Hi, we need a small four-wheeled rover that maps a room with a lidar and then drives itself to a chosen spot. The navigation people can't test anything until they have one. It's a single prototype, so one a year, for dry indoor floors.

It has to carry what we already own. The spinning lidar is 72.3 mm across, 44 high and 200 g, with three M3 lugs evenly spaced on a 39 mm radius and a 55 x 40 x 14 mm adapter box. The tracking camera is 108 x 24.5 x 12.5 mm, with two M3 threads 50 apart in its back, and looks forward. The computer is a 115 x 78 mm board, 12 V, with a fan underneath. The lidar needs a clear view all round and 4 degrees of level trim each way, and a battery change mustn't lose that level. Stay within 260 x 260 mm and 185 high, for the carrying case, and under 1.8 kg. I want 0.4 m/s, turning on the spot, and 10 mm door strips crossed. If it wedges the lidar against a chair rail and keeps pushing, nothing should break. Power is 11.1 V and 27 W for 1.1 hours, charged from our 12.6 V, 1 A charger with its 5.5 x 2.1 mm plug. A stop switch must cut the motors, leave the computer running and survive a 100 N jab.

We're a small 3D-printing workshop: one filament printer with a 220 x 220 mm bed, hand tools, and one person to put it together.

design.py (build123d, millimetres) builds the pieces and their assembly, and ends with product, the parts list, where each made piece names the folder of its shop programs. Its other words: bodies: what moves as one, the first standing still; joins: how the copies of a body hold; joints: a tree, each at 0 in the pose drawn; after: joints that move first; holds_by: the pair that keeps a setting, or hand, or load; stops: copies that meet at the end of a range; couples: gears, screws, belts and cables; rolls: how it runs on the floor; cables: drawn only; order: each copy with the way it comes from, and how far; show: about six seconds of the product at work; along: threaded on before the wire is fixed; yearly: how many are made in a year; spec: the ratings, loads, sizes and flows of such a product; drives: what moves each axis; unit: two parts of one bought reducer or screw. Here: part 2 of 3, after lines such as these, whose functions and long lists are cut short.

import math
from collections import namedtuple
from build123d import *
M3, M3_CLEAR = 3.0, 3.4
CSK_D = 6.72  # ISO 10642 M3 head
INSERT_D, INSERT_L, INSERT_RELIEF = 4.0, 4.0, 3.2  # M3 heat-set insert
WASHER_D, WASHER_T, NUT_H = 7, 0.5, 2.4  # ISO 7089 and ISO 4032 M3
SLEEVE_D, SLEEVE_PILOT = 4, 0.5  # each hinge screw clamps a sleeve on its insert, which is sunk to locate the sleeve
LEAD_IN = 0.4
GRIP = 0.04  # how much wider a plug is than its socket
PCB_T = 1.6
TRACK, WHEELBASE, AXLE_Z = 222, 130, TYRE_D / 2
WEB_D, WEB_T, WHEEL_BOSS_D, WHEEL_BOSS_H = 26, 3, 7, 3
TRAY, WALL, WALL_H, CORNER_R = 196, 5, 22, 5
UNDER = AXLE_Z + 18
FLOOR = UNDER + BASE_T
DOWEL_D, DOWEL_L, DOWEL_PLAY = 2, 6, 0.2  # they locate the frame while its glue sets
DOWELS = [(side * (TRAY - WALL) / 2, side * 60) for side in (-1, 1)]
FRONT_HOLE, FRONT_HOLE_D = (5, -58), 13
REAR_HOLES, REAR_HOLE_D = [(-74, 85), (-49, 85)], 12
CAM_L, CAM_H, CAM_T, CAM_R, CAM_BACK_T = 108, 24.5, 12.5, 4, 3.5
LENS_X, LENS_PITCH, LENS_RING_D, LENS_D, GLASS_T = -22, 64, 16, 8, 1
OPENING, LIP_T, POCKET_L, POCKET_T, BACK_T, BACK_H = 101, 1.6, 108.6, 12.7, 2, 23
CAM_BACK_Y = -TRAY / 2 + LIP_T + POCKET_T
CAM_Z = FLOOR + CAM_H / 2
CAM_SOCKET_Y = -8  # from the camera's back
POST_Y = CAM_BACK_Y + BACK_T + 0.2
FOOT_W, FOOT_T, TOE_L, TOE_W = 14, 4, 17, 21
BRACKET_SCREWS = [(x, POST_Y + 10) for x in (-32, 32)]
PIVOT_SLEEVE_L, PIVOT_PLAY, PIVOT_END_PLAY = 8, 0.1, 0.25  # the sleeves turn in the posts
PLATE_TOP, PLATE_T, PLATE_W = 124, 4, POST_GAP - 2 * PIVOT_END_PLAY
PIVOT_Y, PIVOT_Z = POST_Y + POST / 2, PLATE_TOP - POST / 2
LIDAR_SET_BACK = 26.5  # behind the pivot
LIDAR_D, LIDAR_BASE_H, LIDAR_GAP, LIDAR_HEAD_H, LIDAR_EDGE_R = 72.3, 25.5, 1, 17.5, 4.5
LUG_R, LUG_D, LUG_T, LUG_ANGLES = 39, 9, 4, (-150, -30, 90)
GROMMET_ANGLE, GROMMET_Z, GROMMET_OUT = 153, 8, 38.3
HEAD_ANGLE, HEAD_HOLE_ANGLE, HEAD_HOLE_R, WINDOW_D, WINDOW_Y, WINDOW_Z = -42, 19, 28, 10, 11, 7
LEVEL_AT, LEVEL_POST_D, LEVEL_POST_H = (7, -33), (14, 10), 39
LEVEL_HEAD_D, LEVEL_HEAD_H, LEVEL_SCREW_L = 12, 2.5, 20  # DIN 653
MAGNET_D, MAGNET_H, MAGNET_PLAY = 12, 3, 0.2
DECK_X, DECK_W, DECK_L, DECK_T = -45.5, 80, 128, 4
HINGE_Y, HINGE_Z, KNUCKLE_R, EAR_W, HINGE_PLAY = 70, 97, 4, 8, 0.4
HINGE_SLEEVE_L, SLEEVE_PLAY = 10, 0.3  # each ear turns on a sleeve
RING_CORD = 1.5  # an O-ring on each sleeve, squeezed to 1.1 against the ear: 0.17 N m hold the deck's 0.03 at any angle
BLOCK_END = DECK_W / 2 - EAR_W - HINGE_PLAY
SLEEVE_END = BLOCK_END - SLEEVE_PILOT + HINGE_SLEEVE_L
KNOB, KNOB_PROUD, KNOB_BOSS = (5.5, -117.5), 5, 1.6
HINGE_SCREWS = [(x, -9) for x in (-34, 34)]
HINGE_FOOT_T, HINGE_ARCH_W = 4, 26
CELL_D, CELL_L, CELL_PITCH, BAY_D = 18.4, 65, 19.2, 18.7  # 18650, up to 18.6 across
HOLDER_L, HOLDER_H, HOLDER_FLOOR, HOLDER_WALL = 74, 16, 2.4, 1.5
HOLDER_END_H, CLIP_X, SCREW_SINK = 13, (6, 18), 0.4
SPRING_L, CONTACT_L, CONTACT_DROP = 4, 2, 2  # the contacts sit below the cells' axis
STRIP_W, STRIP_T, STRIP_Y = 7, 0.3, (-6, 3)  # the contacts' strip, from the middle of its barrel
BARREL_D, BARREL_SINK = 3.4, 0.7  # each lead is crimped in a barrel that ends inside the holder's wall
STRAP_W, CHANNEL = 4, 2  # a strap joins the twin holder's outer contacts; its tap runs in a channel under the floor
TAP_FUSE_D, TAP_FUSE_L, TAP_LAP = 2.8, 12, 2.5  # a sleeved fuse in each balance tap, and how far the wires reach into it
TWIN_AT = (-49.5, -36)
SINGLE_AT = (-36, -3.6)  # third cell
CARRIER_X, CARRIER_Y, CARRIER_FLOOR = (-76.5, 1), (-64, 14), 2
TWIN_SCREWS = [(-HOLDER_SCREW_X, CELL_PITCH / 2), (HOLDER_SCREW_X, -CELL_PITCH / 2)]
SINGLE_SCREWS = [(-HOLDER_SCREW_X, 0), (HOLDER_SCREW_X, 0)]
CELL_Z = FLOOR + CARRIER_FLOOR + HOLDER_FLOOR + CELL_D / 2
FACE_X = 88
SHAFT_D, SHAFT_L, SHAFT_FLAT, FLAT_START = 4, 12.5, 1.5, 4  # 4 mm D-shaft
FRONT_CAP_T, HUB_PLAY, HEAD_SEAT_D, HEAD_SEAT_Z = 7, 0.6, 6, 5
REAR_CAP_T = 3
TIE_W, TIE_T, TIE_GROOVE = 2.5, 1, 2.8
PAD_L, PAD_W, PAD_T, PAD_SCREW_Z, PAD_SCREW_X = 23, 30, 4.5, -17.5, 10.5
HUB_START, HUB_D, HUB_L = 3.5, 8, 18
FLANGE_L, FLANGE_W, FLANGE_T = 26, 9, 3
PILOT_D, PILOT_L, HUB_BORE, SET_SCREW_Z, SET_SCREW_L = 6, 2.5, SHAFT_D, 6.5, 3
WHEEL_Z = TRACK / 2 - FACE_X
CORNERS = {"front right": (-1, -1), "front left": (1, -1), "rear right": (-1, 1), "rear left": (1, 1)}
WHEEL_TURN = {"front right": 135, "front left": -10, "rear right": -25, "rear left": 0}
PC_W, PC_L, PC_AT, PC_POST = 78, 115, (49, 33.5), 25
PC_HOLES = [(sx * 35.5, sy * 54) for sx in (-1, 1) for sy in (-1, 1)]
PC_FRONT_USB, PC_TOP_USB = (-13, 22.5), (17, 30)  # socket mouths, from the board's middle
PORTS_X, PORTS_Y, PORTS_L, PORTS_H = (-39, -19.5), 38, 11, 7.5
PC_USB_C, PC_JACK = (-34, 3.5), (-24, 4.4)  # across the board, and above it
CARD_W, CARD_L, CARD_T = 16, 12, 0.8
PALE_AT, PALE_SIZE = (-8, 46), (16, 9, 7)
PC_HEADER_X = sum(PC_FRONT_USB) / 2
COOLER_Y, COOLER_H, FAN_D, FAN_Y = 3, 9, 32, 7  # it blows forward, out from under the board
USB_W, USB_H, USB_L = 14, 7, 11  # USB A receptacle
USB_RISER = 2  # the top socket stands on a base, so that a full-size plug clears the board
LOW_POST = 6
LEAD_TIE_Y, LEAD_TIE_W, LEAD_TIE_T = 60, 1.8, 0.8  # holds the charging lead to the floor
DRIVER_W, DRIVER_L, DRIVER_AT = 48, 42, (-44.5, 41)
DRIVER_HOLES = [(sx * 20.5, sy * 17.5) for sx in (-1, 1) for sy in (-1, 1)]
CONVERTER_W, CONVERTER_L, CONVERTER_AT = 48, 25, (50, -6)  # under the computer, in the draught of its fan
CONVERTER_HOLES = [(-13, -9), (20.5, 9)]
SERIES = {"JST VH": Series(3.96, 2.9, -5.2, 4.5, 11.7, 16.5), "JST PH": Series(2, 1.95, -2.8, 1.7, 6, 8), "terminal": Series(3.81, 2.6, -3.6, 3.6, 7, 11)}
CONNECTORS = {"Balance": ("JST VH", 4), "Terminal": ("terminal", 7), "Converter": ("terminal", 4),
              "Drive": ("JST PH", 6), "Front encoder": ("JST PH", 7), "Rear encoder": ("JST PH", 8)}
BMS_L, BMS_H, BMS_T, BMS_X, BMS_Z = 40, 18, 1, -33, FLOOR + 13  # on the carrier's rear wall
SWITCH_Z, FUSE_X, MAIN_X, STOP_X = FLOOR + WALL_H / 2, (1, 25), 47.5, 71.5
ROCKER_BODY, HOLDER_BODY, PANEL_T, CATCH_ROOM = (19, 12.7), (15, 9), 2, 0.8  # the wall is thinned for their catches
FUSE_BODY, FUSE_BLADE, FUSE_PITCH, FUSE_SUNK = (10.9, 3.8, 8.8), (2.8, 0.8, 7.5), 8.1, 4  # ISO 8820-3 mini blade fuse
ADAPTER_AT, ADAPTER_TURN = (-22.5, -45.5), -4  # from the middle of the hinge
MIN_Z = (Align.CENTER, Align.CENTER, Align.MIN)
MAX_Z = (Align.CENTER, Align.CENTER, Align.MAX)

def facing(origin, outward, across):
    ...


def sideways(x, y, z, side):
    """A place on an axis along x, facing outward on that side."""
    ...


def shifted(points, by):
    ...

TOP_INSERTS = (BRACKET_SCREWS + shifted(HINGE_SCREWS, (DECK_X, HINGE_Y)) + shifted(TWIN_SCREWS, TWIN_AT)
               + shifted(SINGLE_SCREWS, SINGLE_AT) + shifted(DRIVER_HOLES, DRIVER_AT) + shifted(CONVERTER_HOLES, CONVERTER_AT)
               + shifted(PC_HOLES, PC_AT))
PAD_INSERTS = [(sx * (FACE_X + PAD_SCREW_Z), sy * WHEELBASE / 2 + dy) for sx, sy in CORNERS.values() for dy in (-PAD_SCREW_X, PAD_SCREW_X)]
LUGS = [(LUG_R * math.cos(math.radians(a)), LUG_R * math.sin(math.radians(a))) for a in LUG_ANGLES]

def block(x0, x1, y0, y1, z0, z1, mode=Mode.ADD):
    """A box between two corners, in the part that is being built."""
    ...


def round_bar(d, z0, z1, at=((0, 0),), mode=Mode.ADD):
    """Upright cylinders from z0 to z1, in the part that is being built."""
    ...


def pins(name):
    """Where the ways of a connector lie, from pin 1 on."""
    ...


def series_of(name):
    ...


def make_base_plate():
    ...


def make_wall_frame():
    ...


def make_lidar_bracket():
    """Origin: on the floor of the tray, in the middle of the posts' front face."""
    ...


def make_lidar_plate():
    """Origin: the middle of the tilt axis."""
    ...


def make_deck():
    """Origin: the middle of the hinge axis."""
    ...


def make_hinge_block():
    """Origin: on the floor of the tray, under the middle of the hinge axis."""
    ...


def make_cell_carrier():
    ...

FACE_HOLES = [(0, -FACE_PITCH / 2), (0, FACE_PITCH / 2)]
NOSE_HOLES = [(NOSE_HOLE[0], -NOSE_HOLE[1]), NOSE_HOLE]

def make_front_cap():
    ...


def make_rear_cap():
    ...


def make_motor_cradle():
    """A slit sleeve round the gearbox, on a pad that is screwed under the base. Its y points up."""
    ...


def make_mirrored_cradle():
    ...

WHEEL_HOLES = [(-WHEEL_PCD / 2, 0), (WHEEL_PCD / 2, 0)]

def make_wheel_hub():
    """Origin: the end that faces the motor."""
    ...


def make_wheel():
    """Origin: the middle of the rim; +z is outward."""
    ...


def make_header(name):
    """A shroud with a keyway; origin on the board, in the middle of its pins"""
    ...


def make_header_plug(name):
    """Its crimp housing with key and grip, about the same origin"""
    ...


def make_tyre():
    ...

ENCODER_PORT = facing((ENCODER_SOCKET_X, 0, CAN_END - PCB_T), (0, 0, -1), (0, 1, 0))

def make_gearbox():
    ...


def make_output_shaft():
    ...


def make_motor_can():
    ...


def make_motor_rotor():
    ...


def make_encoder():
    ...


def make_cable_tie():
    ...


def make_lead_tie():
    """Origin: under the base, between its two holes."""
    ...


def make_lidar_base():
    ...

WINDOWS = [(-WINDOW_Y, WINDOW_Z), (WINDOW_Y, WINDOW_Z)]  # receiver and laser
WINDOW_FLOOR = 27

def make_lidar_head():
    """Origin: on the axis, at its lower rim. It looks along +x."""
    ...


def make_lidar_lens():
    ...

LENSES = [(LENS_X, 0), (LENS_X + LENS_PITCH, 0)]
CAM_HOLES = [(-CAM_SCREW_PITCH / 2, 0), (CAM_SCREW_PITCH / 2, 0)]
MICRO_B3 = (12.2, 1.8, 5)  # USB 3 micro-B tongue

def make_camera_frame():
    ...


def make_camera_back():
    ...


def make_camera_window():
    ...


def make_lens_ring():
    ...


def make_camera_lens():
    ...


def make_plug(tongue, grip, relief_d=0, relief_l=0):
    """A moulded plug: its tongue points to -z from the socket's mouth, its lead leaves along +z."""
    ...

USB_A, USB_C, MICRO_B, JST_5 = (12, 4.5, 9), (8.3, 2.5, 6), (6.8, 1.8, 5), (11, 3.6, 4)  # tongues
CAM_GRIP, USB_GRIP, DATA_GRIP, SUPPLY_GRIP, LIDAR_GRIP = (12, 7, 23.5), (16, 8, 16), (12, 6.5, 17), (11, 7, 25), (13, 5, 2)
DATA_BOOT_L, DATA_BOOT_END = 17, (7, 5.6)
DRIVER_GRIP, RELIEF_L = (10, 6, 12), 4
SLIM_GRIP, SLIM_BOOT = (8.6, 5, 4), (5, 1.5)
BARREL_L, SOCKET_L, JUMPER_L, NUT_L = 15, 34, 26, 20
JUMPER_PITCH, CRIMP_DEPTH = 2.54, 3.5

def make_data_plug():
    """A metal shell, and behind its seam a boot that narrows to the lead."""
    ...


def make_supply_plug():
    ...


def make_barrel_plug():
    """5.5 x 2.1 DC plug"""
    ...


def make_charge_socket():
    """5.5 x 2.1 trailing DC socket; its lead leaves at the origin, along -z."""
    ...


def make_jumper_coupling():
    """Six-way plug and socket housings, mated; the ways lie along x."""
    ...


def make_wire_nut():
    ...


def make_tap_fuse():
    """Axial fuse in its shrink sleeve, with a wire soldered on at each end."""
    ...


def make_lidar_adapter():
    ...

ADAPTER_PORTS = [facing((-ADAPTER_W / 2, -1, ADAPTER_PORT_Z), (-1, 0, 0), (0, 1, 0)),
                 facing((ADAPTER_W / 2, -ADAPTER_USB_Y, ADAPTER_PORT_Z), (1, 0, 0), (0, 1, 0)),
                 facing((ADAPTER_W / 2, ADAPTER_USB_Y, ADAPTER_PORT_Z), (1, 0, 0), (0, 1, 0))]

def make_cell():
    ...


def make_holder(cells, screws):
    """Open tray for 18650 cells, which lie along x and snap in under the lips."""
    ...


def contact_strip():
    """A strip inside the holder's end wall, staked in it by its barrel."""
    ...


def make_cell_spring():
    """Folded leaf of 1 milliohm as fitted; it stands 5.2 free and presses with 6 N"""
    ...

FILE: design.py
def make_cell_contact():
    with BuildPart() as contact:
        contact_strip()
        round_bar(5, 0, CONTACT_L)
    return contact.part


def make_cell_strap():
    """Origin: between two contacts, level with their barrels. Its tail goes down to the channel"""
    half, floor = (CELL_PITCH - STRIP_W) / 2, CONTACT_DROP - CELL_D / 2 - HOLDER_FLOOR
    with BuildPart() as strap:
        block(-half, half, -STRAP_W, 0, 0, STRIP_T)
        block(-CHANNEL / 2, CHANNEL / 2, floor + 0.4, 0, 0, STRIP_T)
    return strap.part


BMS_PORT = facing((6 - BMS_L / 2, 0, BMS_T - series_of("Balance").front), (-1, 0, 0), (0, -1, 0))


def make_protection_board():
    """Stands on z = 0 with its bare side; switches, shunt, chip and the cells' socket on top."""
    socket = make_header("Balance")
    with BuildPart() as board:
        Box(BMS_L, BMS_H, BMS_T, align=MIN_Z)
        with Locations((4, 3, BMS_T)), GridLocations(7, 0, 4, 1):
            Box(5, 5, 1.6, align=MIN_Z)
        with Locations(BMS_PORT):
            add(socket)
    return board.part


def make_computer_board():
    socket = make_header("Front encoder")
    with BuildPart() as board:
        with BuildSketch():
            RectangleRounded(PC_W, PC_L, 3)
            with Locations(*PC_HOLES):
                Circle(INSERT_RELIEF / 2, mode=Mode.SUBTRACT)
        extrude(amount=PCB_T)
        with Locations(PC_ENCODER_PORT):
            add(socket)
        x, y = PC_TOP_USB
        block(x - USB_W / 2 + 1, x + USB_W / 2 - 1, y, y + USB_L, PCB_T, PCB_T + USB_RISER)
        block(-16, 6, -20, 25, PCB_T, PCB_T + 2.5)  # drive card
        block(*PORTS_X, PORTS_Y, PORTS_Y + PORTS_L, PCB_T, PCB_T + PORTS_H)
        with Locations(PC_JACK_PORT):  # 5.5 x 2.1 DC jack
            Cylinder(2.75, 9, align=MAX_Z, mode=Mode.SUBTRACT)
        with Locations(PC_USB_C_PORT):
            Box(*USB_C, align=MAX_Z, mode=Mode.SUBTRACT)
    return board.part


PC_JACK_PORT, PC_USB_C_PORT = (facing((x, PORTS_Y, PCB_T + z), (0, -1, 0), (1, 0, 0)) for x, z in (PC_JACK, PC_USB_C))
CARD = Pos(PORTS_X[0] + CARD_W / 2, PORTS_Y + CARD_L / 2, PCB_T + PORTS_H)
ANTENNA_JACKS = [(-CARD_W / 2 + 2, y) for y in (0, 3.5)]
PC_USB_PORTS = [facing((x, y, PCB_T + rise + USB_H / 2), (0, -1, 0), (1, 0, 0))
                for x, y, rise in [(PC_FRONT_USB[0], -PC_L / 2, 0), (PC_FRONT_USB[1], -PC_L / 2, 0), (*PC_TOP_USB, USB_RISER)]]
PC_ENCODER_PORT = facing((PC_HEADER_X, series_of("Front encoder").high - PC_L / 2, PCB_T + series_of("Front encoder").back), (0, -1, 0), (-1, 0, 0))


def make_usb_socket():
    with BuildPart() as socket:
        Box(USB_W, USB_H, USB_L, align=MAX_Z)
        fillet(socket.edges().filter_by(Axis.Z), 0.8)
        Box(*USB_A, align=MAX_Z, mode=Mode.SUBTRACT)
    return socket.part


def make_radio_card():
    """M.2 1216 card with its shield and two antenna jacks."""
    with BuildPart() as card:
        Box(CARD_W, CARD_L, CARD_T, align=MIN_Z)
        block(4 - CARD_W / 2, CARD_W / 2 - 1, 1 - CARD_L / 2, CARD_L / 2 - 1, CARD_T, CARD_T + 0.5)
        round_bar(2, CARD_T, 2 * CARD_T, ANTENNA_JACKS)
    return card.part


def make_pale_header():
    w, l, h = PALE_SIZE
    with BuildPart() as header:
        with BuildSketch():
            RectangleRounded(w, l, 1.5)
        extrude(amount=h)
        fillet(header.edges().group_by(Axis.Z)[-1], 0.8)
        block(2 - w / 2, w / 2 - 2, 2 - l / 2, l / 2, 1, h - 1.5, Mode.SUBTRACT)  # its mouth looks to the rear
    return header.part


def make_computer_cooler():
    """Finned sink with a blower, hanging under the board"""
    with BuildPart() as cooler:
        with BuildSketch():
            RectangleRounded(44, 56, 4)
        extrude(amount=-COOLER_H)
        round_bar(FAN_D, -COOLER_H, -2, [(0, FAN_Y)], Mode.SUBTRACT)
        round_bar(12, -8, -2, [(0, FAN_Y)])
        with Locations((0, FAN_Y, -5)), PolarLocations(10, 13):
            Box(9.5, 0.8, 6, rotation=(0, 0, 20))
        with Locations((0, -18, -5)), GridLocations(3, 0, 9, 1):
            Box(1.8, 22, 6, mode=Mode.SUBTRACT)
    return cooler.part


DRIVER_PORT = facing((DRIVER_W / 2, -4, PCB_T + 3.2), (1, 0, 0), (0, 1, 0))
TERMINAL_PORT, DRIVER_ENCODER_PORT = Pos(0, -16, PCB_T), Pos(-20, 0, PCB_T) * Rot(0, 0, 90)


def make_motor_controller():
    """Two channels of 7 A: sockets for the terminals, the encoders and USB along three edges"""
    sockets = [port * make_header(name) for name, port in (("Terminal", TERMINAL_PORT), ("Rear encoder", DRIVER_ENCODER_PORT))]
    with BuildPart() as board:
        with BuildSketch():
            RectangleRounded(DRIVER_W, DRIVER_L, 2)
            with Locations(*DRIVER_HOLES):
                Circle(INSERT_RELIEF / 2, mode=Mode.SUBTRACT)
        extrude(amount=PCB_T)
        add(sockets)
        block(-10, 8, -8, 14, PCB_T, PCB_T + 3)  # heat sink
        with Locations((-1, 3, PCB_T + 3)), GridLocations(3.4, 0, 6, 1):
            Box(1, 22, 6, align=MIN_Z)
        round_bar(8, PCB_T, PCB_T + 10, [(14, 6)])
        block(DRIVER_W / 2 - 6, DRIVER_W / 2, -8, 0, PCB_T, PCB_T + 5)
        with Locations(DRIVER_PORT):
            Box(*MICRO_B, align=MAX_Z, mode=Mode.SUBTRACT)
    return board.part


CONVERTER_PORT = facing((series_of("Converter").high - CONVERTER_W / 2, 0, PCB_T - series_of("Converter").front), (-1, 0, 0), (0, -1, 0))


def make_converter():
    """Coil, switches and two capacitors; the terminals' socket is at one end"""
    socket = make_header("Converter")
    with BuildPart() as board:
        with BuildSketch():
            RectangleRounded(CONVERTER_W, CONVERTER_L, 2)
            with Locations(*CONVERTER_HOLES):
                Circle(INSERT_RELIEF / 2, mode=Mode.SUBTRACT)
        extrude(amount=PCB_T)
        with Locations(CONVERTER_PORT):
            add(socket)
        block(-2, 10, -2, 10, PCB_T, PCB_T + 7)
        block(-2, 10, -10, -4, PCB_T, PCB_T + 2)
        round_bar(8, PCB_T, PCB_T + 10, [(-9, 5), (17, -5)])
    return board.part


SWITCH_L, SWITCH_BACK, BARB = 11, 17, 0.65


def snap_in_body(size):
    """A switch's body with its two tabs; a springy arm on each side catches behind the wall."""
    half = size[0] / 2
    with BuildPart() as body:
        with BuildSketch(Plane.XZ):
            Polygon((0, 0), (0, -SWITCH_L), (half, -SWITCH_L), (half, -PANEL_T - 3), (half + BARB, -PANEL_T), (half, -PANEL_T), (half, -1),
                    (half - 0.8, -1), (half - 0.8, 1.5 - SWITCH_L), (half - 1.6, 1.5 - SWITCH_L), (half - 1.6, 0), align=None)
            mirror(about=Plane.YZ)
        extrude(amount=size[1] / 2, both=True)
        with GridLocations(7, 0, 2, 1):
            Box(0.8, 4.8, SWITCH_BACK, align=MAX_Z)
    return body.part


def make_rocker_switch():
    body = snap_in_body(ROCKER_BODY)
    with BuildPart() as switch:
        add(body)
        Box(21, 15, 2, align=MIN_Z)
        with BuildSketch(Plane.XZ):
            Polygon((-7.5, 2), (8.3, 2), (8.3, 5), (-7.5, 2.2), align=None)
        extrude(amount=5, both=True)
    return switch.part


def make_fuse_holder():
    body, (w, t, _) = snap_in_body(HOLDER_BODY), FUSE_BODY
    with BuildPart() as holder:
        add(body)
        Box(HOLDER_BODY[0] + 3, HOLDER_BODY[1] + 3, FUSE_SUNK + 1, align=MIN_Z)
        block(-w / 2, w / 2, -t / 2, t / 2, 1, FUSE_SUNK + 1, Mode.SUBTRACT)
        with Locations((0, 0, 1)), GridLocations(FUSE_PITCH, 0, 2, 1):
            Box(*FUSE_BLADE, align=MAX_Z, mode=Mode.SUBTRACT)
    return holder.part


def make_fuse():
    """Origin: where its blades leave the body."""
    with BuildPart() as fuse:
        Box(*FUSE_BODY, align=MIN_Z)
        chamfer(fuse.edges().group_by(Axis.Z)[-1], LEAD_IN)
        with GridLocations(FUSE_PITCH, 0, 2, 1):
            Box(FUSE_BLADE[0], FUSE_BLADE[1] + GRIP, FUSE_BLADE[2], align=MAX_Z)
    return fuse.part


def hex_socket(af, top, depth):
    with BuildSketch(Plane.XY.offset(top), mode=Mode.PRIVATE) as key:
        RegularPolygon(af / 2, 6, major_radius=False)
    return extrude(Pos(0, 0, top) * key.sketch_local, amount=-depth, mode=Mode.PRIVATE)


def make_cap_screw(length):
    """ISO 4762 M3"""
    socket = hex_socket(2.5, 3, 1.65)
    with BuildPart() as screw:
        round_bar(5.5, 0, 3)
        round_bar(M3, -length, 0)
        chamfer([screw.edges().sort_by(Axis.Z)[k] for k in (0, -1)], 0.3)
        add(socket, mode=Mode.SUBTRACT)
    return screw.part


def make_countersunk_screw(length):
    """ISO 10642 M3"""
    socket = hex_socket(2, 0, 1.3)
    with BuildPart() as screw:
        Cone(M3 / 2, CSK_D / 2, (CSK_D - M3) / 2, align=MAX_Z)
        round_bar(M3, -length, 0)
        chamfer(screw.edges().sort_by(Axis.Z)[0], 0.3)
        add(socket, mode=Mode.SUBTRACT)
    return screw.part


def make_set_screw():
    """ISO 4026 M3"""
    socket = hex_socket(1.5, 0, 1.2)
    with BuildPart() as screw:
        round_bar(M3, -SET_SCREW_L, 0)
        chamfer(screw.edges().sort_by(Axis.Z)[0], 0.35)
        add(socket, mode=Mode.SUBTRACT)
    return screw.part


def make_insert():
    with BuildPart() as insert:
        round_bar(INSERT_D, -INSERT_L, 0)
        Hole(M3 / 2)
    return insert.part


def make_level_screw():
    """DIN 653 M3; its knurl is left plain"""
    with BuildPart() as screw:
        round_bar(LEVEL_HEAD_D, 0, LEVEL_HEAD_H)
        round_bar(M3, -LEVEL_SCREW_L, 0)
        chamfer([screw.edges().sort_by(Axis.Z)[k] for k in (0, -1)], 0.3)
    return screw.part


def make_nut():
    """ISO 4032 M3"""
    with BuildPart() as nut:
        with BuildSketch():
            RegularPolygon(2.75, 6, major_radius=False)
            Circle(M3 / 2, mode=Mode.SUBTRACT)
        extrude(amount=NUT_H)
    return nut.part


def make_magnet():
    with BuildPart() as magnet:
        round_bar(MAGNET_D, 0, MAGNET_H)
        chamfer(magnet.edges().filter_by(GeomType.CIRCLE), 0.2)
    return magnet.part


def make_washer():
    """ISO 7089 M3"""
    with BuildPart() as washer:
        round_bar(WASHER_D, 0, WASHER_T)
        Hole(1.6)
    return washer.part


def make_friction_ring():
    """O-ring, drawn unsqueezed"""
    with BuildPart() as ring:
        Torus((SLEEVE_D + RING_CORD) / 2, RING_CORD / 2)
    return ring.part


def make_dowel():
    """ISO 2338"""
    with BuildPart() as dowel:
        Cylinder(DOWEL_D / 2, DOWEL_L, align=MIN_Z)
        chamfer(dowel.edges().filter_by(GeomType.CIRCLE), 0.2)
    return dowel.part


def make_sleeve(length):
    """Clamped between screw head and insert"""
    with BuildPart() as sleeve:
        round_bar(SLEEVE_D, 0, length)
        Hole(1.55)
    return sleeve.part


STUD_L, POST_THREAD = 4.5, 5.2


def make_standoff(height):
    with BuildPart() as standoff:
        with BuildSketch():
            RegularPolygon(2.75, 6, major_radius=False)
        extrude(amount=height)
        round_bar(M3, -STUD_L, 0)
        round_bar(M3, height - POST_THREAD, height, mode=Mode.SUBTRACT)
    return standoff.part


# ======== Places

DOWN = Rot(180, 0, 0)
DRIVE = {name: facing((sx * FACE_X, sy * WHEELBASE / 2, AXLE_Z), (sx, 0, 0), (0, sy, 0)) for name, (sx, sy) in CORNERS.items()}
UP = {name: sx * sy for name, (sx, sy) in CORNERS.items()}  # whether a drive's y points up or down
SPUN = [DRIVE[name] * Rot(0, 0, WHEEL_TURN[name]) for name in CORNERS]
RIMS = [place * Pos(0, 0, WHEEL_Z) for place in SPUN]
FRONT_DRIVES, REAR_DRIVES = ([DRIVE[name] for name, (_, sy) in CORNERS.items() if sy == end] for end in (-1, 1))
CAMERA = facing((0, CAM_BACK_Y, CAM_Z), (0, -1, 0), (1, 0, 0))
CAMERA_PORT = facing((-CAM_L / 2, CAM_BACK_Y + CAM_SOCKET_Y, CAM_Z), (-1, 0, 0), (0, 0, 1))
LIDAR = Pos(0, PIVOT_Y + LIDAR_SET_BACK, PLATE_TOP)
HEAD = LIDAR * Pos(0, 0, LIDAR_BASE_H + LIDAR_GAP) * Rot(0, 0, HEAD_ANGLE)
DECK = Pos(DECK_X, HINGE_Y, HINGE_Z)
ADAPTER = DECK * Pos(*ADAPTER_AT, DECK_T) * Rot(0, 0, ADAPTER_TURN)
COMPUTER = Pos(*PC_AT, FLOOR + PC_POST)
DRIVER = Pos(*DRIVER_AT, FLOOR + LOW_POST)
CONVERTER = Pos(*CONVERTER_AT, FLOOR + LOW_POST)
BMS = facing((BMS_X, CARRIER_Y[1], BMS_Z), (0, 1, 0), (-1, 0, 0))
SOCKETS = {"Balance": BMS * BMS_PORT, "Terminal": DRIVER * TERMINAL_PORT, "Rear encoder": DRIVER * DRIVER_ENCODER_PORT,
           "Front encoder": COMPUTER * PC_ENCODER_PORT, "Converter": CONVERTER * CONVERTER_PORT}
MAIN_SWITCH, STOP_SWITCH, *FUSE_HOLDERS = (facing((x, TRAY / 2, SWITCH_Z), (0, 1, 0), (1, 0, 0)) for x in (MAIN_X, STOP_X, *FUSE_X))
LEVEL_POST = Pos(*LEVEL_AT, FLOOR + LEVEL_POST_H)
PIVOT_SEAT = PLATE_W / 2 - SLEEVE_PILOT
LOW_POSTS = shifted(DRIVER_HOLES, DRIVER_AT) + shifted(CONVERTER_HOLES, CONVERTER_AT)
HOLDER_SCREWS = shifted(TWIN_SCREWS, TWIN_AT) + shifted(SINGLE_SCREWS, SINGLE_AT)
# Each bay: z runs from the spring's foot to the plus contact. The cells lie head to tail
BAY_L = HOLDER_L - 2 * HOLDER_WALL
BAYS = [facing((x - way * BAY_L / 2, y, CELL_Z - CONTACT_DROP), (way, 0, 0), (0, way, 0)) for x, y, way in
        [(TWIN_AT[0], TWIN_AT[1] - CELL_PITCH / 2, 1), (TWIN_AT[0], TWIN_AT[1] + CELL_PITCH / 2, -1), (*SINGLE_AT, 1)]]
COUPLINGS = [Pos(x, REAR_HOLES[0][1], z) * Rot(0, lean, 0) * Rot(0, 0, -90) for x, z, lean in ((-90, 94.5, 36), (-69, 77, 17))]
CHARGE_SOCKET = Pos(4.5, 57, 87.5) * Rot(-60, 0, 0)
WIRE_NUT = facing((26, -59.5, 76.5), (-4, -1, -0.8), (1, -4, 0))
TAP_FUSES = [facing((5.35, 3.25, 79.45), (-2.5, 22.9, -0.58), (22.9, 2.5, 0)), facing((-4.5, -33, 71), (1, 2, 0), (2, -1, 0))]  # single holder's, twin holder's


if __name__ == "__main__":
    insert, cell = make_insert(), make_cell()
    cap = {length: make_cap_screw(length) for length in (5, 6, 8, 10, 12, 14)}
    sunk = make_countersunk_screw(8)
    cradle, mirrored_cradle = make_motor_cradle(), make_mirrored_cradle()
    front_cap, rear_cap = make_front_cap(), make_rear_cap()
    hub, wheel, tyre, tie = make_wheel_hub(), make_wheel(), make_tyre(), make_cable_tie()
    gearbox, output_shaft, can, rotor, encoder = make_gearbox(), make_output_shaft(), make_motor_can(), make_motor_rotor(), make_encoder()
    dowel, washer, ring = make_dowel(), make_washer(), make_friction_ring()
    rocker, fuse_holder, fuse = make_rocker_switch(), make_fuse_holder(), make_fuse()
    hinge_sleeve, pivot_sleeve = make_sleeve(HINGE_SLEEVE_L), make_sleeve(PIVOT_SLEEVE_L)
    set_screw, low_post, tall_post = make_set_screw(), make_standoff(LOW_POST), make_standoff(PC_POST)
    lens_ring, camera_lens, lidar_lens = make_lens_ring(), make_camera_lens(), make_lidar_lens()
    usb_socket, usb_plug, coupling = make_usb_socket(), make_plug(USB_A, USB_GRIP, 6, RELIEF_L), make_jumper_coupling()
    spring, contact, tap_fuse = make_cell_spring(), make_cell_contact(), make_tap_fuse()
    plug = {name: make_header_plug(name) for name in CONNECTORS}
    assembly = Compound(children=[
        Pos(0, 0, UNDER) * make_base_plate(),  # Base plate-1
        *[Pos(x, y, FLOOR) * insert for x, y in TOP_INSERTS],  # Floor insert
        *[Pos(x, y, UNDER) * DOWN * insert for x, y in PAD_INSERTS],  # Pad insert
        *[Pos(x, y, FLOOR - DOWEL_L / 2) * dowel for x, y in DOWELS],  # Dowel
        Pos(0, 0, FLOOR) * make_wall_frame(),  # Wall frame-1
        MAIN_SWITCH * rocker,  # Main switch-1
        STOP_SWITCH * rocker,  # Stop switch-1
        *[place * fuse_holder for place in FUSE_HOLDERS],  # Fuse holder
        FUSE_HOLDERS[0] * Pos(0, 0, 1) * fuse,  # Charge fuse-1
        FUSE_HOLDERS[1] * Pos(0, 0, 1) * fuse,  # Pack fuse-1

        *[DRIVE[name] * cradle for name in CORNERS if UP[name] > 0],  # Motor cradle
        *[DRIVE[name] * mirrored_cradle for name in CORNERS if UP[name] < 0],  # Mirrored motor cradle
        *[place * Pos(x, y) * insert for place in DRIVE.values() for x, y in NOSE_HOLES],  # Cradle insert
        *[Pos(x, y, UNDER - PAD_T) * DOWN * cap[8] for x, y in PAD_INSERTS],  # Pad screw
        *[place * front_cap for place in FRONT_DRIVES],  # Front cap
        *[place * Pos(x, y, FRONT_CAP_T) * cap[12] for place in FRONT_DRIVES for x, y in NOSE_HOLES],  # Nose screw
        *[place * Pos(x, y, HEAD_SEAT_Z) * cap[10] for place in FRONT_DRIVES for x, y in FACE_HOLES],  # Face screw
        *[place * rear_cap for place in REAR_DRIVES],  # Rear cap
        *[place * Pos(x, y, REAR_CAP_T) * sunk for place in REAR_DRIVES for x, y in NOSE_HOLES],  # Rear nose screw
        *[place * Pos(x, y, REAR_CAP_T) * sunk for place in REAR_DRIVES for x, y in FACE_HOLES],  # Rear face screw
        *[place * Pos(0, 0, -TIE_GROOVE / 2) * tie for place in DRIVE.values()],  # Cable tie
        *[place * gearbox for place in DRIVE.values()],  # Gearbox
        *[place * can for place in DRIVE.values()],  # Motor can
        *[place * rotor for place in DRIVE.values()],  # Motor rotor
        *[place * encoder for place in DRIVE.values()],  # Encoder
        *[place * ENCODER_PORT * plug["Drive"] for place in DRIVE.values()],  # Drive plug
        *[place * output_shaft for place in SPUN],  # Output shaft
        *[place * Pos(0, 0, HUB_START) * hub for place in SPUN],  # Wheel hub
        *[place * Pos(0, SHAFT_FLAT + SET_SCREW_L, HUB_START + SET_SCREW_Z) * Rot(-90, 0, 0) * set_screw for place in SPUN],  # Set screw
        *[place * wheel for place in RIMS],  # Wheel
        *[place * tyre for place in RIMS],  # Tyre
        *[place * Pos(x, y, WEB_T / 2) * cap[6] for place in RIMS for x, y in WHEEL_HOLES],  # Wheel screw

        CAMERA * make_camera_frame(),  # Camera frame-1
        CAMERA * make_camera_back(),  # Camera back-1
        CAMERA * make_camera_window(),  # Camera window-1
        *[CAMERA * Pos(x, y, CAM_T - GLASS_T) * lens_ring for x, y in LENSES],  # Lens ring
        *[CAMERA * Pos(x, y, CAM_T - GLASS_T) * camera_lens for x, y in LENSES],  # Camera lens
        *[CAMERA * Pos(x, y, -BACK_T) * DOWN * cap[5] for x, y in CAM_HOLES],  # Camera screw
        CAMERA_PORT * make_plug(MICRO_B3, CAM_GRIP),  # Camera plug-1

        Pos(0, POST_Y, FLOOR) * make_lidar_bracket(),  # Lidar bracket-1
        *[Pos(x, y, FLOOR + FOOT_T) * cap[8] for x, y in BRACKET_SCREWS],  # Bracket screw
        Pos(0, PIVOT_Y, PIVOT_Z) * make_lidar_plate(),  # Lidar plate-1
        *[sideways(s * PIVOT_SEAT, PIVOT_Y, PIVOT_Z, s) * insert for s in (-1, 1)],  # Pivot insert
        *[sideways(s * PIVOT_SEAT, PIVOT_Y, PIVOT_Z, s) * pivot_sleeve for s in (-1, 1)],  # Pivot sleeve
        *[sideways(s * (PIVOT_SEAT + PIVOT_SLEEVE_L), PIVOT_Y, PIVOT_Z, s) * cap[12] for s in (-1, 1)],  # Pivot screw
        Pos(*LEVEL_AT, PLATE_TOP - PLATE_T) * make_magnet(),  # Level magnet-1
        Pos(*LEVEL_AT, PLATE_TOP - PLATE_T - LEVEL_HEAD_H) * make_level_screw(),  # Level screw-1
        LEVEL_POST * make_nut(),  # Level nut-1
        LEVEL_POST * insert,  # Level insert-1
        *[LIDAR * Pos(x, y) * insert for x, y in LUGS],  # Lug insert
        *[LIDAR * Pos(x, y, LUG_T) * cap[8] for x, y in LUGS],  # Lug screw
        LIDAR * make_lidar_base(),  # Lidar base-1
        HEAD * make_lidar_head(),  # Lidar head-1
        *[HEAD * sideways(WINDOW_FLOOR, y, z, 1) * lidar_lens for y, z in WINDOWS],  # Lidar lens

        Pos(0, 0, FLOOR) * make_cell_carrier(),  # Cell carrier-1
        Pos(*TWIN_AT, FLOOR + CARRIER_FLOOR) * make_holder(2, TWIN_SCREWS),  # Twin holder-1
        Pos(*SINGLE_AT, FLOOR + CARRIER_FLOOR) * make_holder(1, SINGLE_SCREWS),  # Single holder-1
        *[Pos(x, y, FLOOR + CARRIER_FLOOR + HOLDER_FLOOR - SCREW_SINK) * sunk for x, y in HOLDER_SCREWS],  # Holder screw

        *[bay * spring for bay in BAYS],  # Cell spring
        *[bay * Pos(0, 0, BAY_L) * Rot(0, 180, 0) * contact for bay in BAYS],  # Cell contact
        BAYS[0] * Pos(CELL_PITCH / 2, 0) * make_cell_strap(),  # Cell strap-1
        *[bay * Pos(0, CONTACT_DROP, SPRING_L) * cell for bay in BAYS],  # Cell
        BMS * make_protection_board(),  # Protection board-1
        SOCKETS["Balance"] * plug["Balance"],  # Balance plug-1
        *[place * tap_fuse for place in TAP_FUSES],  # Tap fuse

        *[Pos(x, y, FLOOR) * low_post for x, y in LOW_POSTS],  # Low standoff
        *[Pos(x, y, FLOOR) * tall_post for x, y in shifted(PC_HOLES, PC_AT)],  # Tall standoff
        *[Pos(x, y, FLOOR + LOW_POST + PCB_T) * cap[6] for x, y in LOW_POSTS],  # Board screw
        *[COMPUTER * Pos(x, y, PCB_T) * cap[6] for x, y in PC_HOLES],  # Computer screw
        DRIVER * make_motor_controller(),  # Motor controller-1
        DRIVER * DRIVER_PORT * make_plug(MICRO_B, DRIVER_GRIP),  # Controller plug-1
        SOCKETS["Terminal"] * plug["Terminal"],  # Terminal plug-1
        SOCKETS["Rear encoder"] * plug["Rear encoder"],  # Rear encoder plug-1
        CONVERTER * make_converter(),  # Converter-1
        SOCKETS["Converter"] * plug["Converter"],  # Converter plug-1
        COMPUTER * make_computer_board(),  # Computer board-1
        COMPUTER * Pos(0, COOLER_Y) * make_computer_cooler(),  # Computer cooler-1
        COMPUTER * CARD * make_radio_card(),  # Radio card-1
        COMPUTER * Pos(*PALE_AT, PCB_T) * make_pale_header(),  # Computer header-1
        *[COMPUTER * port * usb_socket for port in PC_USB_PORTS],  # USB socket
        *[COMPUTER * port * usb_plug for port in PC_USB_PORTS],  # USB plug
        COMPUTER * PC_USB_C_PORT * make_plug(USB_C, SLIM_GRIP, *SLIM_BOOT),  # Slim plug-1
        COMPUTER * PC_JACK_PORT * make_barrel_plug(),  # Barrel plug-1
        SOCKETS["Front encoder"] * plug["Front encoder"],  # Front encoder plug-1

        Pos(DECK_X, HINGE_Y, FLOOR) * make_hinge_block(),  # Hinge block-1
        *[Pos(DECK_X + x, HINGE_Y + y, FLOOR + HINGE_FOOT_T) * cap[8] for x, y in HINGE_SCREWS],  # Block screw
        *[DECK * sideways(s * (BLOCK_END - SLEEVE_PILOT), 0, 0, s) * insert for s in (-1, 1)],  # Hinge insert
        *[DECK * sideways(s * (BLOCK_END - SLEEVE_PILOT), 0, 0, s) * hinge_sleeve for s in (-1, 1)],  # Hinge sleeve
        *[DECK * sideways(s * (DECK_W / 2 + SLEEVE_END) / 2, 0, 0, s) * ring for s in (-1, 1)],  # Friction ring
        *[DECK * sideways(s * SLEEVE_END, 0, 0, s) * washer for s in (-1, 1)],  # Hinge washer
        *[DECK * sideways(s * (SLEEVE_END + WASHER_T), 0, 0, s) * cap[14] for s in (-1, 1)],  # Hinge screw
        DECK * make_deck(),  # Deck-1
        DECK * Pos(*KNOB, -KNOB_BOSS) * DOWN * insert,  # Knob insert-1
        DECK * Pos(*KNOB, DECK_T + KNOB_PROUD) * cap[10],  # Knob screw-1
        ADAPTER * make_lidar_adapter(),  # Lidar adapter-1
        ADAPTER * ADAPTER_PORTS[0] * make_plug(JST_5, LIDAR_GRIP),  # Lidar plug-1
        ADAPTER * ADAPTER_PORTS[1] * make_data_plug(),  # Data plug-1
        ADAPTER * ADAPTER_PORTS[2] * make_supply_plug(),  # Supply plug-1

        *[place * coupling for place in COUPLINGS],  # Jumper coupling
        CHARGE_SOCKET * make_charge_socket(),  # Charge socket-1
        Pos(0, LEAD_TIE_Y, UNDER) * make_lead_tie(),  # Lead tie-1
        WIRE_NUT * make_wire_nut(),  # Wire nut-1
    ])


# ======== Product

def copies(name, *numbers):
    return [f"{name}-{k}" for k in numbers]


def first(name, count):
    return copies(name, *range(1, count + 1))


def thread(male, z0, z1, x=0, y=0):
    return {"male": male, "d": 3, "pitch": 0.5, "from": [x, y, z0], "to": [x, y, z1]}


def made(folder, material, finish, **more):
    return {"folder": folder, "material": material, "finish": finish, **more}


def bought(name, finish, material, grams, **more):
    return {"bought": name, "finish": finish, "material": material, "grams": grams, **more}


BLUE, PALE_BLUE, NAVY, BLACK, STONE = "#14529e plastic", "#6aa6c6 plastic", "#1a2444 plastic", "#1d1e20 plastic", "#6a6b69 plastic"
GEARMOTOR = "25 mm spur gearbox motor 12 V 47:1, 120 rpm, 1.1 A and 0.6 N m at stall, with Hall encoder"
LIDAR_UNIT = "360 degree triangulation lidar 5 V 2.5 W with its own motor (YDLIDAR G4 type)"
CAMERA_UNIT = "stereo fisheye tracking camera 5 V 2.3 W (RealSense T265)"
PC_UNIT = "single-board computer 12 V 15 W with fan (LattePanda type)"
HOLDERS = "18650 cell holder set, twin and single, with 10 A leaf contacts and crimped leads"
AMPS = {"JST VH": 10, "JST PH": 2, "terminal": 8}
HUB_THREADS = [*(thread(False, HUB_L, HUB_L - FLANGE_T, x, y) for x, y in WHEEL_HOLES),
               {**thread(False, 0, 0), "from": [0, HUB_D / 2, SET_SCREW_Z], "to": [0, SHAFT_FLAT, SET_SCREW_Z]}]


def connector(name):
    series, ways = CONNECTORS[name]
    return bought(f"keyed {ways}-way plug, {series}, {AMPS[series]} A", "#3c8a4a plastic" if series == "terminal" else "#e8e4d4 plastic", "PA6",
                  round(0.08 * ways * SERIES[series].pitch, 1))


PIECES = {
    "Base plate": made("base_plate", "PETG", PALE_BLUE),
    "Wall frame": made("wall_frame", "PETG", BLUE),
    "Lidar bracket": made("lidar_bracket", "PETG", BLUE),
    "Lidar plate": made("lidar_plate", "PETG", BLUE),
    "Deck": made("deck", "PLA", NAVY),
    "Hinge block": made("hinge_block", "PLA", "#55627a plastic"),
    "Cell carrier": made("cell_carrier", "PLA", NAVY),
    "Motor cradle": made("motor_cradle", "PETG", STONE),
    "Mirrored motor cradle": made("mirrored_cradle", "PETG", STONE),
    "Front cap": made("front_cap", "PETG", STONE),
    "Rear cap": made("rear_cap", "PETG", STONE),
    "Wheel hub": bought("flange hub for a 4 mm D-shaft, 8 x 18, two M3 at 19, black nickel", "#4a4d50 plated steel", "steel", 9, threads=HUB_THREADS),
    "Wheel": bought("moulded six-spoke robot wheel 90 x 10 (Pololu type)", "#141416 plastic", "ABS", 11),
    "Tyre": bought("ribbed silicone tyre 90 x 10", "#2a2b2d rubber", "silicone", 12),
    "Gearbox": bought(GEARMOTOR, "steel", "steel", 36, threads=[thread(False, 0, -5.5, x, y) for x, y in FACE_HOLES]),
    "Output shaft": bought(GEARMOTOR, "steel", "steel", 6),
    "Motor can": bought(GEARMOTOR, "zinc steel", "steel", 34),
    "Motor rotor": bought(GEARMOTOR, "blackened steel", "steel", 19),
    "Encoder": bought(GEARMOTOR, "green plastic", "FR4", 3),
    "Cable tie": bought("nylon cable tie 2.5 x 200", "white plastic", "PA6", 0.3),
    "Lead tie": bought("nylon cable tie 1.8 x 71", BLACK, "PA6", 0.1),
    "Lidar base": bought(LIDAR_UNIT, "#26272a plastic", "ABS", 125),
    "Lidar head": bought(LIDAR_UNIT, "#2e3033 plastic", "ABS", 73),
    "Lidar lens": bought(LIDAR_UNIT, "#0a0a0c plastic", "glass", 1),
    "Lidar adapter": bought("lidar USB adapter 5 V", "#232426 plastic", "ABS", 20),
    "Camera frame": bought(CAMERA_UNIT, "chrome", "aluminium", 40),
    "Camera back": bought(CAMERA_UNIT, "#b9bcc0 plastic", "aluminium", 13, threads=[thread(False, 0, CAM_BACK_T, x, y) for x, y in CAM_HOLES]),
    "Camera window": bought(CAMERA_UNIT, "#25272d plastic", "glass", 5),
    "Lens ring": bought(CAMERA_UNIT, "#64666a plastic", "glass", 0.4),
    "Camera lens": bought(CAMERA_UNIT, "#85888d plastic", "glass", 0.1),
    "Computer board": bought(PC_UNIT, "#1f2426 plastic", "FR4", 62),
    "Computer cooler": bought(PC_UNIT, "black anodised aluminium", "aluminium", 34),
    "Radio card": bought(PC_UNIT, "#98a39c plastic", "FR4", 1),
    "Computer header": bought(PC_UNIT, "#d5dab4 plastic", "PA6", 1),
    "USB socket": bought(PC_UNIT, "steel", "steel", 2),
    "Motor controller": bought("motor controller 2 x 7 A, 6 to 34 V, current limit, logic supply, two encoder inputs, USB (RoboClaw type)", "#1f4a3a plastic", "FR4", 22),
    "Protection board": bought("3S lithium-ion protection board 12.6 V 10 A with balancing and thermistor", "#1d5a34 plastic", "FR4", 4),
    "Converter": bought("step-up/step-down converter module, 5 to 30 V in, 12 V 4 A out, with plug-in terminals", "#24488e plastic", "FR4", 18),
    "Cell": {"bought": "CELL 18650", "finish": "#12753c plastic"},
    "Twin holder": bought(HOLDERS, BLACK, "PP", 15),
    "Single holder": bought(HOLDERS, BLACK, "PP", 8),
    "Cell spring": bought(HOLDERS, "nickel", "phosphor bronze", 0.4),
    "Cell strap": bought(HOLDERS, "nickel", "brass", 0.2),
    "Cell contact": bought(HOLDERS, "nickel", "brass", 0.4),
    "Main switch": {"bought": "SWITCH rocker", "finish": BLACK},
    "Stop switch": {"bought": "SWITCH rocker", "finish": "#c0281e plastic"},
    "Fuse holder": bought("snap-in panel holder for a mini blade fuse, 15 A", BLACK, "PA6", 3),
    "Pack fuse": bought("mini blade fuse 32 V 7.5 A", "#7a4a2a plastic", "PA6", 0.5),
    "Charge fuse": bought("mini blade fuse 32 V 2 A", "#8b8d90 plastic", "PA6", 0.5),
    "Tap fuse": bought("axial lead fuse 1 A 125 V, 7 mm long, in shrink sleeve", BLACK, "PA6", 0.4),
    "Camera plug": bought("USB 3 micro-B plug of the camera lead", "#8b8885 plastic", "PVC", 4),
    "USB plug": bought("USB A plug of a lead", "#8b8885 plastic", "PVC", 4),
    "Data plug": bought("USB C plug of the lidar data lead", "#7f8185 plastic", "PVC", 3),
    "Supply plug": bought("USB micro-B plug of the lidar supply lead", "#2a2b2d plastic", "PVC", 3),
    "Slim plug": bought("USB C plug of the lidar supply lead, metal shell", "aluminium", "aluminium", 2),
    "Controller plug": bought("USB micro-B plug of the controller lead", BLACK, "PVC", 2),
    "Lidar plug": bought("five-way keyed plug, 2 mm pitch", "white plastic", "PA6", 0.5),
    **{f"{name} plug": connector(name) for name in CONNECTORS},
    "Barrel plug": bought("DC plug 5.5 x 2.1, 5 A", "#38393c plastic", "PVC", 5),
    "Charge socket": bought("trailing DC socket 5.5 x 2.1, 5 A", "#2a2b2d plastic", "PVC", 6),
    "Jumper coupling": bought("six-way jumper plug and socket, 2.54 pitch, 3 A", BLACK, "PA6", 2),
    "Wire nut": bought("twist-on wire connector 10 A", "#c2b25a plastic", "PP", 1.5),
    "Low standoff": bought("hex standoff M3 x 6, male-female", "brass", "brass", 1.2, threads=[thread(True, 0, -STUD_L), thread(False, LOW_POST, LOW_POST - POST_THREAD)]),
    "Tall standoff": bought("hex standoff M3 x 25, male-female", "brass", "brass", 5.4, threads=[thread(True, 0, -STUD_L), thread(False, PC_POST, PC_POST - POST_THREAD)]),
    **{f"{name} insert": {"bought": "INSERT M3x4"} for name in ("Floor", "Pad", "Cradle", "Pivot", "Lug", "Hinge", "Knob", "Level")},
    **{f"{name} screw": {"bought": f"ISO4762 M3x{length}", "finish": "stainless steel"} for name, length in
       dict(Pad=8, Nose=12, Camera=5, Bracket=8, Pivot=12, Lug=8, Board=6, Computer=6, Block=8, Hinge=14, Knob=10).items()},
    "Wheel screw": {"bought": "ISO4762 M3x6", "finish": "blackened steel"},
    "Face screw": {"bought": "ISO4762 M3x10", "finish": "blackened steel"},
    "Rear face screw": {"bought": "ISO10642 M3x8"},
    "Rear nose screw": {"bought": "ISO10642 M3x8"},
    "Holder screw": bought("nylon countersunk screw M3 x 8", "white plastic", "PA6", 0.1, threads=[thread(True, (M3 - CSK_D) / 2, -8)]),
    "Set screw": {"bought": "ISO4026 M3x3"},
    "Level screw": bought("flat knurled thumb screw DIN 653 M3 x 20", "zinc steel", "steel", 3.2, threads=[thread(True, 0, -LEVEL_SCREW_L)]),
    "Level nut": {"bought": "ISO4032 M3"},
    "Level magnet": {"bought": "MAGNET 12x3"},
    "Friction ring": {"bought": "ORING 4x1.5"},
    "Hinge washer": {"bought": "ISO7089 M3", "finish": "blackened steel"},
    "Dowel": {"bought": "ISO2338 2x6"},
    "Hinge sleeve": bought("round spacer sleeve 4 x 3.1 x 10", "nickel", "brass", 0.4),
    "Pivot sleeve": bought("round spacer sleeve 4 x 3.1 x 8", "nickel", "brass", 0.3),
}


# ---- Wiring

SIGNAL_D, POWER_D = 1.3, 1.7  # 24 AWG and thin-walled 18 AWG hook-up wire
BARE_L = 6  # length of the lidar lead's cores outside their sheath
RED, WIRE_BLACK, GREY = "#c8202c plastic", "#161618 plastic", "#77787a plastic"
MOTOR_COLOURS = [RED, WIRE_BLACK, "#14805e plastic", "#24488e plastic", "#d2ac2c plastic", "#e6e6e2 plastic"]  # M+, M-, 0 V, 5 V, A, B


def spot(place, x=0, y=0, z=0):
    return (place * Pos(x, y, z)).position


def cable(d, finish, through):
    return {"d": d, "finish": finish, "through": [[body, [round(v, 2) for v in p], [round(v, 3) for v in Vector(way).normalized()]] for body, p, way in through]}


def laid(d, finish, corners, radius=None, start="chassis"):
    """A lead along straight runs between corners, bent at each to the radius (3.4 diameters unless given)."""
    points = [Vector(p) for p in corners]
    runs = [b - a for a, b in zip(points, points[1:])]
    wanted = [0, *((radius or 3.4 * d) * math.tan(math.radians(a.get_angle(b)) / 2) for a, b in zip(runs, runs[1:])), 0]
    room = [min(1, run.length / max(a + b, 0.01)) for run, a, b in zip(runs, wanted, wanted[1:])]
    cut = [0, *(w * min(a, b) for w, a, b in zip(wanted[1:], room, room[1:])), 0]
    through = []
    for k, run in enumerate(runs):
        for p in (points[k] + run.normalized() * cut[k], points[k + 1] - run.normalized() * cut[k + 1]):
            if not through or (p - through[-1][1]).length > 0.5:
                through.append(("chassis" if through else start, p, run))
    through[-1] = ("chassis", points[-1], runs[-1])
    return cable(d, finish, through)


def beside(corners, offset):
    """The corners of a run that keeps an offset from another through all its bends."""
    points, offset, out = [Vector(p) for p in corners], Vector(offset), []
    ways = [(b - a).normalized() for a, b in zip(points, points[1:])]
    for p, a, b in zip(points, ways[:1] + ways, ways + ways[-1:]):
        offset -= a * offset.dot(a)
        offset -= a * (offset.dot(a + b) / a.dot(a + b))
        out.append(p + offset)
    return out


def plug_wires(name):
    """Where the wires leave a plug, from pin 1 on."""
    return [spot(SOCKETS[name], x, y, series_of(name).mated) for x, y in pins(name)]


def switch_wires(place):
    return [spot(place, side * 3.5, 0, -SWITCH_BACK) for side in (-1, 1)]


def into(pin, rise=6):
    """The last corner and the end of a wire that comes down into a terminal."""
    return [pin + Vector(0, 0, rise), pin]


TERMINALS = plug_wires("Terminal")  # M1A, M1B, plus, minus, logic, M2B, M2A
CHANNELS = [TERMINALS[:2], TERMINALS[:4:-1]]  # right, left
ENCODER_PINS, PC_PINS = plug_wires("Rear encoder"), plug_wires("Front encoder")[::-1]
NUT_WIRES = [spot(WIRE_NUT, 1.5 * math.cos(k * 2.1), 1.5 * math.sin(k * 2.1), 3) for k in range(3)]


def motor_pin(name, k):
    """The four motors are alike: each keyed plug has M+, M-, 0 V, 5 V, A, B from pin 1 on, whichever way up its motor lies"""
    size = series_of("Drive")
    return spot(DRIVE[name] * ENCODER_PORT, (k - 2.5) * size.pitch, 0, size.mated)


def rear_motor_wires():
    """Up through the rear holes, over into the couplings, and on by jumpers to the controller."""
    y, wires = REAR_HOLES[0][1], []
    loops = {"rear right": [(-68.4, y, 124.2), (-59.5, y, 118), (-74, y, 94), (-74, y, 49), (-14, y, 49), (-14, 58, 45)],
             "rear left": [(-59, y, 109), (-44, y, 117), (-42, y, 106), (-49, y, 95), (-49, y, 56), (14, y, 56), (14, 58, 45)]}
    jumpers = {"rear right": [(-92, y, 91.7), (-89.5, y, 75), (-89.5, 58, 82), (-80, 44, 88)],
               "rear left": [(-70.8, y, 71), (-58, y, 71), (-47, 80, 73), (-47, 60, 88)]}
    for side, (name, place) in enumerate(zip(loops, COUPLINGS)):
        ends = [pin + Vector(0, 1, 0) for pin in CHANNELS[side]] + ENCODER_PINS[4 * side:4 * side + 4]
        for k, colour in enumerate(MOTOR_COLOURS):
            way, offset = (k - 2.5) * JUMPER_PITCH, (0, (2.5 - k) * 1.5, 0)
            loop = beside([spot(place, z=JUMPER_L), *loops[name], motor_pin(name, 2.5)], offset)[1:-1]
            mouth = [spot(place, way, 0, z) for z in (JUMPER_L - CRIMP_DEPTH, JUMPER_L + 1)]
            wires.append(laid(SIGNAL_D, colour, [*mouth, *loop, motor_pin(name, k)], 4.6))
            run = beside([spot(place), *jumpers[name], DRIVER.position + Vector(-14, 0, 16)], offset)[1:-1]
            run[0] = Vector(run[0].X, spot(place, way).Y, run[0].Z)
            wires.append(laid(SIGNAL_D, colour, [spot(place, way, 0, CRIMP_DEPTH), *run, *into(ends[k], 6 + 0.8 * k)]))
    return wires


def front_motor_wires():
    """Up through the front hole: the motors to the controller's terminal plug, the encoders to the plug on the computer."""
    wires = []
    for side, name in enumerate(("front right", "front left")):
        for k, colour in enumerate(MOTOR_COLOURS):
            x, y = FRONT_HOLE[0] + (2 * side - 1) * (0.9 + 1.5 * ((k + side) % 2)), FRONT_HOLE[1] + 2 - 2 * (k // 2)
            pin = motor_pin(name, k)
            run = [pin, (x, y, pin.Z)]
            if k < 2:
                end, lane = CHANNELS[side][k] - Vector(0, 1, 0), 17 + 1.5 * (2 * side + k)
                run += [(x, y, 88), (lane, -42, 90.5), (lane, lane + 1, 90.5), (-10, lane + 1, 92), *into(end, 5.5)]
            elif k == 3:
                mouth = NUT_WIRES[side]
                run += [(x, y, 84 + 2 * side), (36 + 2 * side, -50, 84), mouth + Vector(15, 3.7, 3), mouth]
            else:
                end = PC_PINS[3 * side + (0, 0, 0, 0, 1, 2)[k]]
                run += [(x, y, 88 + 1.5 * side), (30, -48, 88 + 1.5 * side), (end.X, -46, 90), (end.X, -36, end.Z), end]
            wires.append(laid(SIGNAL_D, colour, run))
    mouth, end = NUT_WIRES[2], PC_PINS[6]
    return wires + [laid(SIGNAL_D, MOTOR_COLOURS[3], [mouth, mouth + Vector(22, 5.5, 4.4), (end.X, -46, 88), (end.X, -36, end.Z), end])]


def pack_wires():
    """The link that puts the single cell in series; the pack's ends and two fused taps to the protection board's plug."""
    barrel = [[spot(bay, z=BARREL_SINK - HOLDER_WALL), spot(bay, z=BAY_L + HOLDER_WALL - BARREL_SINK)] for bay in BAYS]  # minus, plus
    tail = Vector(barrel[0][0].X + HOLDER_WALL - BARREL_SINK + STRIP_T, TWIN_AT[1], FLOOR + CARRIER_FLOOR + CHANNEL / 2)
    link, tap = barrel[2][1] - Vector(0, 0.7, 0), barrel[2][1] + Vector(0, 0.9, 0)
    ends = plug_wires("Balance")[::-1]  # from below: minus, first tap, second tap, plus
    fused = [[spot(place, z=z) for z in (TAP_LAP, TAP_FUSE_L - TAP_LAP)] for place in TAP_FUSES]

    def out(point, by):
        return point + Vector(by, 0, 0)

    return [laid(POWER_D, WIRE_BLACK, [barrel[2][0], out(barrel[2][0], -7.5), (-80, 15.4, 70), (5, 15.4, 70), (15, 4, 72), out(ends[0], 19.5), ends[0]]),
            laid(POWER_D, RED, [link, out(link, 7), (7, -17.5, link.Z), out(barrel[1][0], 8), barrel[1][0]]),
            laid(SIGNAL_D, "white plastic", [tap, out(tap, 5.7), fused[0][0]]),
            laid(SIGNAL_D, "white plastic", [fused[0][1], out(ends[1], 6), ends[1]]),
            laid(SIGNAL_D, MOTOR_COLOURS[4], [tail, (-6, tail.Y, tail.Z), fused[1][0]]),
            laid(SIGNAL_D, MOTOR_COLOURS[4], [fused[1][1], (4, -16, tail.Z), out(ends[2], 13.5), ends[2]]),
            laid(POWER_D, RED, [barrel[0][1], out(barrel[0][1], 9), (-3, -25, 74.5), (6.5, -14, 74), out(ends[3], 13.5), ends[3]])]


def power_wires():
    """From the protection board by the fuses and switches in the rear wall to the controller, the converter and the charge socket."""
    plus, minus = (spot(BMS, x, -BMS_H / 2 + 1.5, BMS_T) for x in (-8, -4))
    charge_fuse, pack_fuse, main, stop = (switch_wires(place) for place in (*FUSE_HOLDERS, MAIN_SWITCH, STOP_SWITCH))
    supply, ground, out_minus, out_plus = plug_wires("Converter")
    pin, sleeve = (spot(CHARGE_SOCKET, side, 0, CRIMP_DEPTH) for side in (-1, 1))
    barrel = [spot(COMPUTER * PC_JACK_PORT, side, 0, BARREL_L) for side in (-1, 1)]
    low = FLOOR + 1.15

    def ahead(tab, by):
        return tab - Vector(0, by, 0)

    def short_of(end, by):
        return end - Vector(by, 0, 0)

    links = [[a[1], ahead(a[1], 7), ahead(b[0], 7), b[0]] for a, b in ((charge_fuse, pack_fuse), (pack_fuse, main), (main, stop))]
    to_controller = [[tab, ahead(tab, lane), (32, tab.Y - lane, z), (10, y, z), (x, y, z), (x, y - 4, 94.5), (x, y - 25, 94.5), (end.X + 8, y - 25, 94.5), *into(end, 7.9)]
                     for tab, lane, x, y, z, end in ((stop[1], 13, -18, 54, 73, TERMINALS[2]), (stop[0], 15.5, -16, 52, 75, TERMINALS[4]))]
    reds = [[plus, (-16, 17, 70.5), (pack_fuse[0].X, 17, 70.5), (pack_fuse[0].X, 66, 70.5), pack_fuse[0]], *links, *to_controller,
            [main[1], (main[1].X, 70, 70.5), (32, 70, 70.5), (17, 56, 70.5), (17, 26, 70.5), (12, 12, 77), short_of(supply, 10), supply],
            [out_plus, short_of(out_plus, 15.5), (6.5, out_plus.Y, 98), (19, 0, 96), (19, 38, 97), barrel[0]],
            [pin, (3.5, 47, 81.7), (-1, 47, low), (-1, 70, low), charge_fuse[0]]]
    blacks = [[minus, (-29, 18.3, 80), (-29, 18.3, 94.5), *into(TERMINALS[3], 7.9)],
              [minus, (-20, 18.8, 70), (10, 18.8, 70), short_of(ground, 12), ground],
              [out_minus, short_of(out_minus, 17.5), (4.5, out_minus.Y, 99), (21, 2, 96.5), (21, 38, 97.5), barrel[1]],
              [sleeve, (5.5, 47, 81.7), (1, 47, low), (1, 72, low), (14, 72, low), (14, 26, low), (8, 12, 80), short_of(ground, 14), ground]]
    return [laid(POWER_D, colour, run) for colour, runs in ((RED, reds), (WIRE_BLACK, blacks)) for run in runs]


def lidar_lead():
    """Its bight and arch, below the scan plane, are the slack for the lidar swung forward with the deck upright."""
    out, port = Vector(1, 0, 0).rotate(Axis.Z, GROMMET_ANGLE), ADAPTER * ADAPTER_PORTS[0]
    start, sleeve = LIDAR.position + out * GROMMET_OUT + Vector(0, 0, GROMMET_Z), spot(port, 0, 0, LIDAR_GRIP[2] + BARE_L)
    inward = spot(port) - spot(port, z=1)
    # The turn before the plug is opened to a radius of three diameters
    lead = cable(3.8, WIRE_BLACK, [("lidar plate", start, out), ("lidar plate", (-42, -22, 128.5), (-0.03, 0.92, -0.4)),
                                   ("deck", (-58.5, -5, 126.5), (-0.96, 0.11, 0.27)), ("deck", (-74.5, -18.5, 138), (0, -0.9, 0.43)),
                                   ("deck", (-90, -34.5, 149.5), (-0.99, -0.02, 0.17)),
                                   ("deck", (-102.5, -29.5, 148), (-0.63, 0.61, -0.47)), ("deck", (-108.5, 14.5, 120), (-0.27, 0.82, -0.5)),
                                   ("deck", sleeve, inward)])
    colours = [RED, MOTOR_COLOURS[2], MOTOR_COLOURS[5], WIRE_BLACK, MOTOR_COLOURS[4]]
    boot = cable(4.6, WIRE_BLACK, [("deck", sleeve - inward * 4, inward), ("deck", sleeve, inward)])  # shrink sleeve
    return [lead, boot, *(cable(1.1, colour, [("deck", spot(port, (k - 2) * 1.1, 0, LIDAR_GRIP[2] + BARE_L), inward),
                                        ("deck", spot(port, (k - 2) * 2, 0, LIDAR_GRIP[2]), inward)]) for k, colour in enumerate(colours))]


USB_ENDS = [spot(COMPUTER * port, z=USB_GRIP[2] + RELIEF_L) for port in PC_USB_PORTS]
# The camera lead's braid is drawn smooth
CAMERA_LEAD = cable(4.2, "#d4d4d6 plastic", [("chassis", p, way) for p, way in [
    (spot(CAMERA_PORT, z=CAM_GRIP[2]), (-1, 0, 0)), ((-90.5, -79, 82.5), (0, 1, 0.17)), ((-77.5, -66.4, 84.5), (1, 0, 0)),
    ((-44, -70, 83.5), (1, -0.05, 0)), ((-22, -68, 86), (1, 0.08, 0.35)), ((8, -66, 96), (1, 0, 0.05)), ((48, -70, 95.5), (1, -0.4, 0)),
    ((66, -82, 96), (0.83, -0.55, 0)), ((83.5, -80, 96), (0.68, 0.73, 0)), ((83.5, -62, 96.5), (-0.68, 0.73, 0.04)),
    ((75, -53, 97.6), (-0.68, 0.73, 0.08)), (USB_ENDS[1], (0, 1, 0))]])
DATA_PORT, SUPPLY_PORT = ADAPTER * ADAPTER_PORTS[1], ADAPTER * ADAPTER_PORTS[2]
DATA_L, SUPPLY_L = DATA_GRIP[2] + DATA_BOOT_L, SUPPLY_GRIP[2] + RELIEF_L
SLIM_END = spot(COMPUTER * PC_USB_C_PORT, z=SLIM_GRIP[2] + SLIM_BOOT[1])
ANTENNAS = [spot(COMPUTER * CARD, x, y, 2 * CARD_T) for x, y in ANTENNA_JACKS]
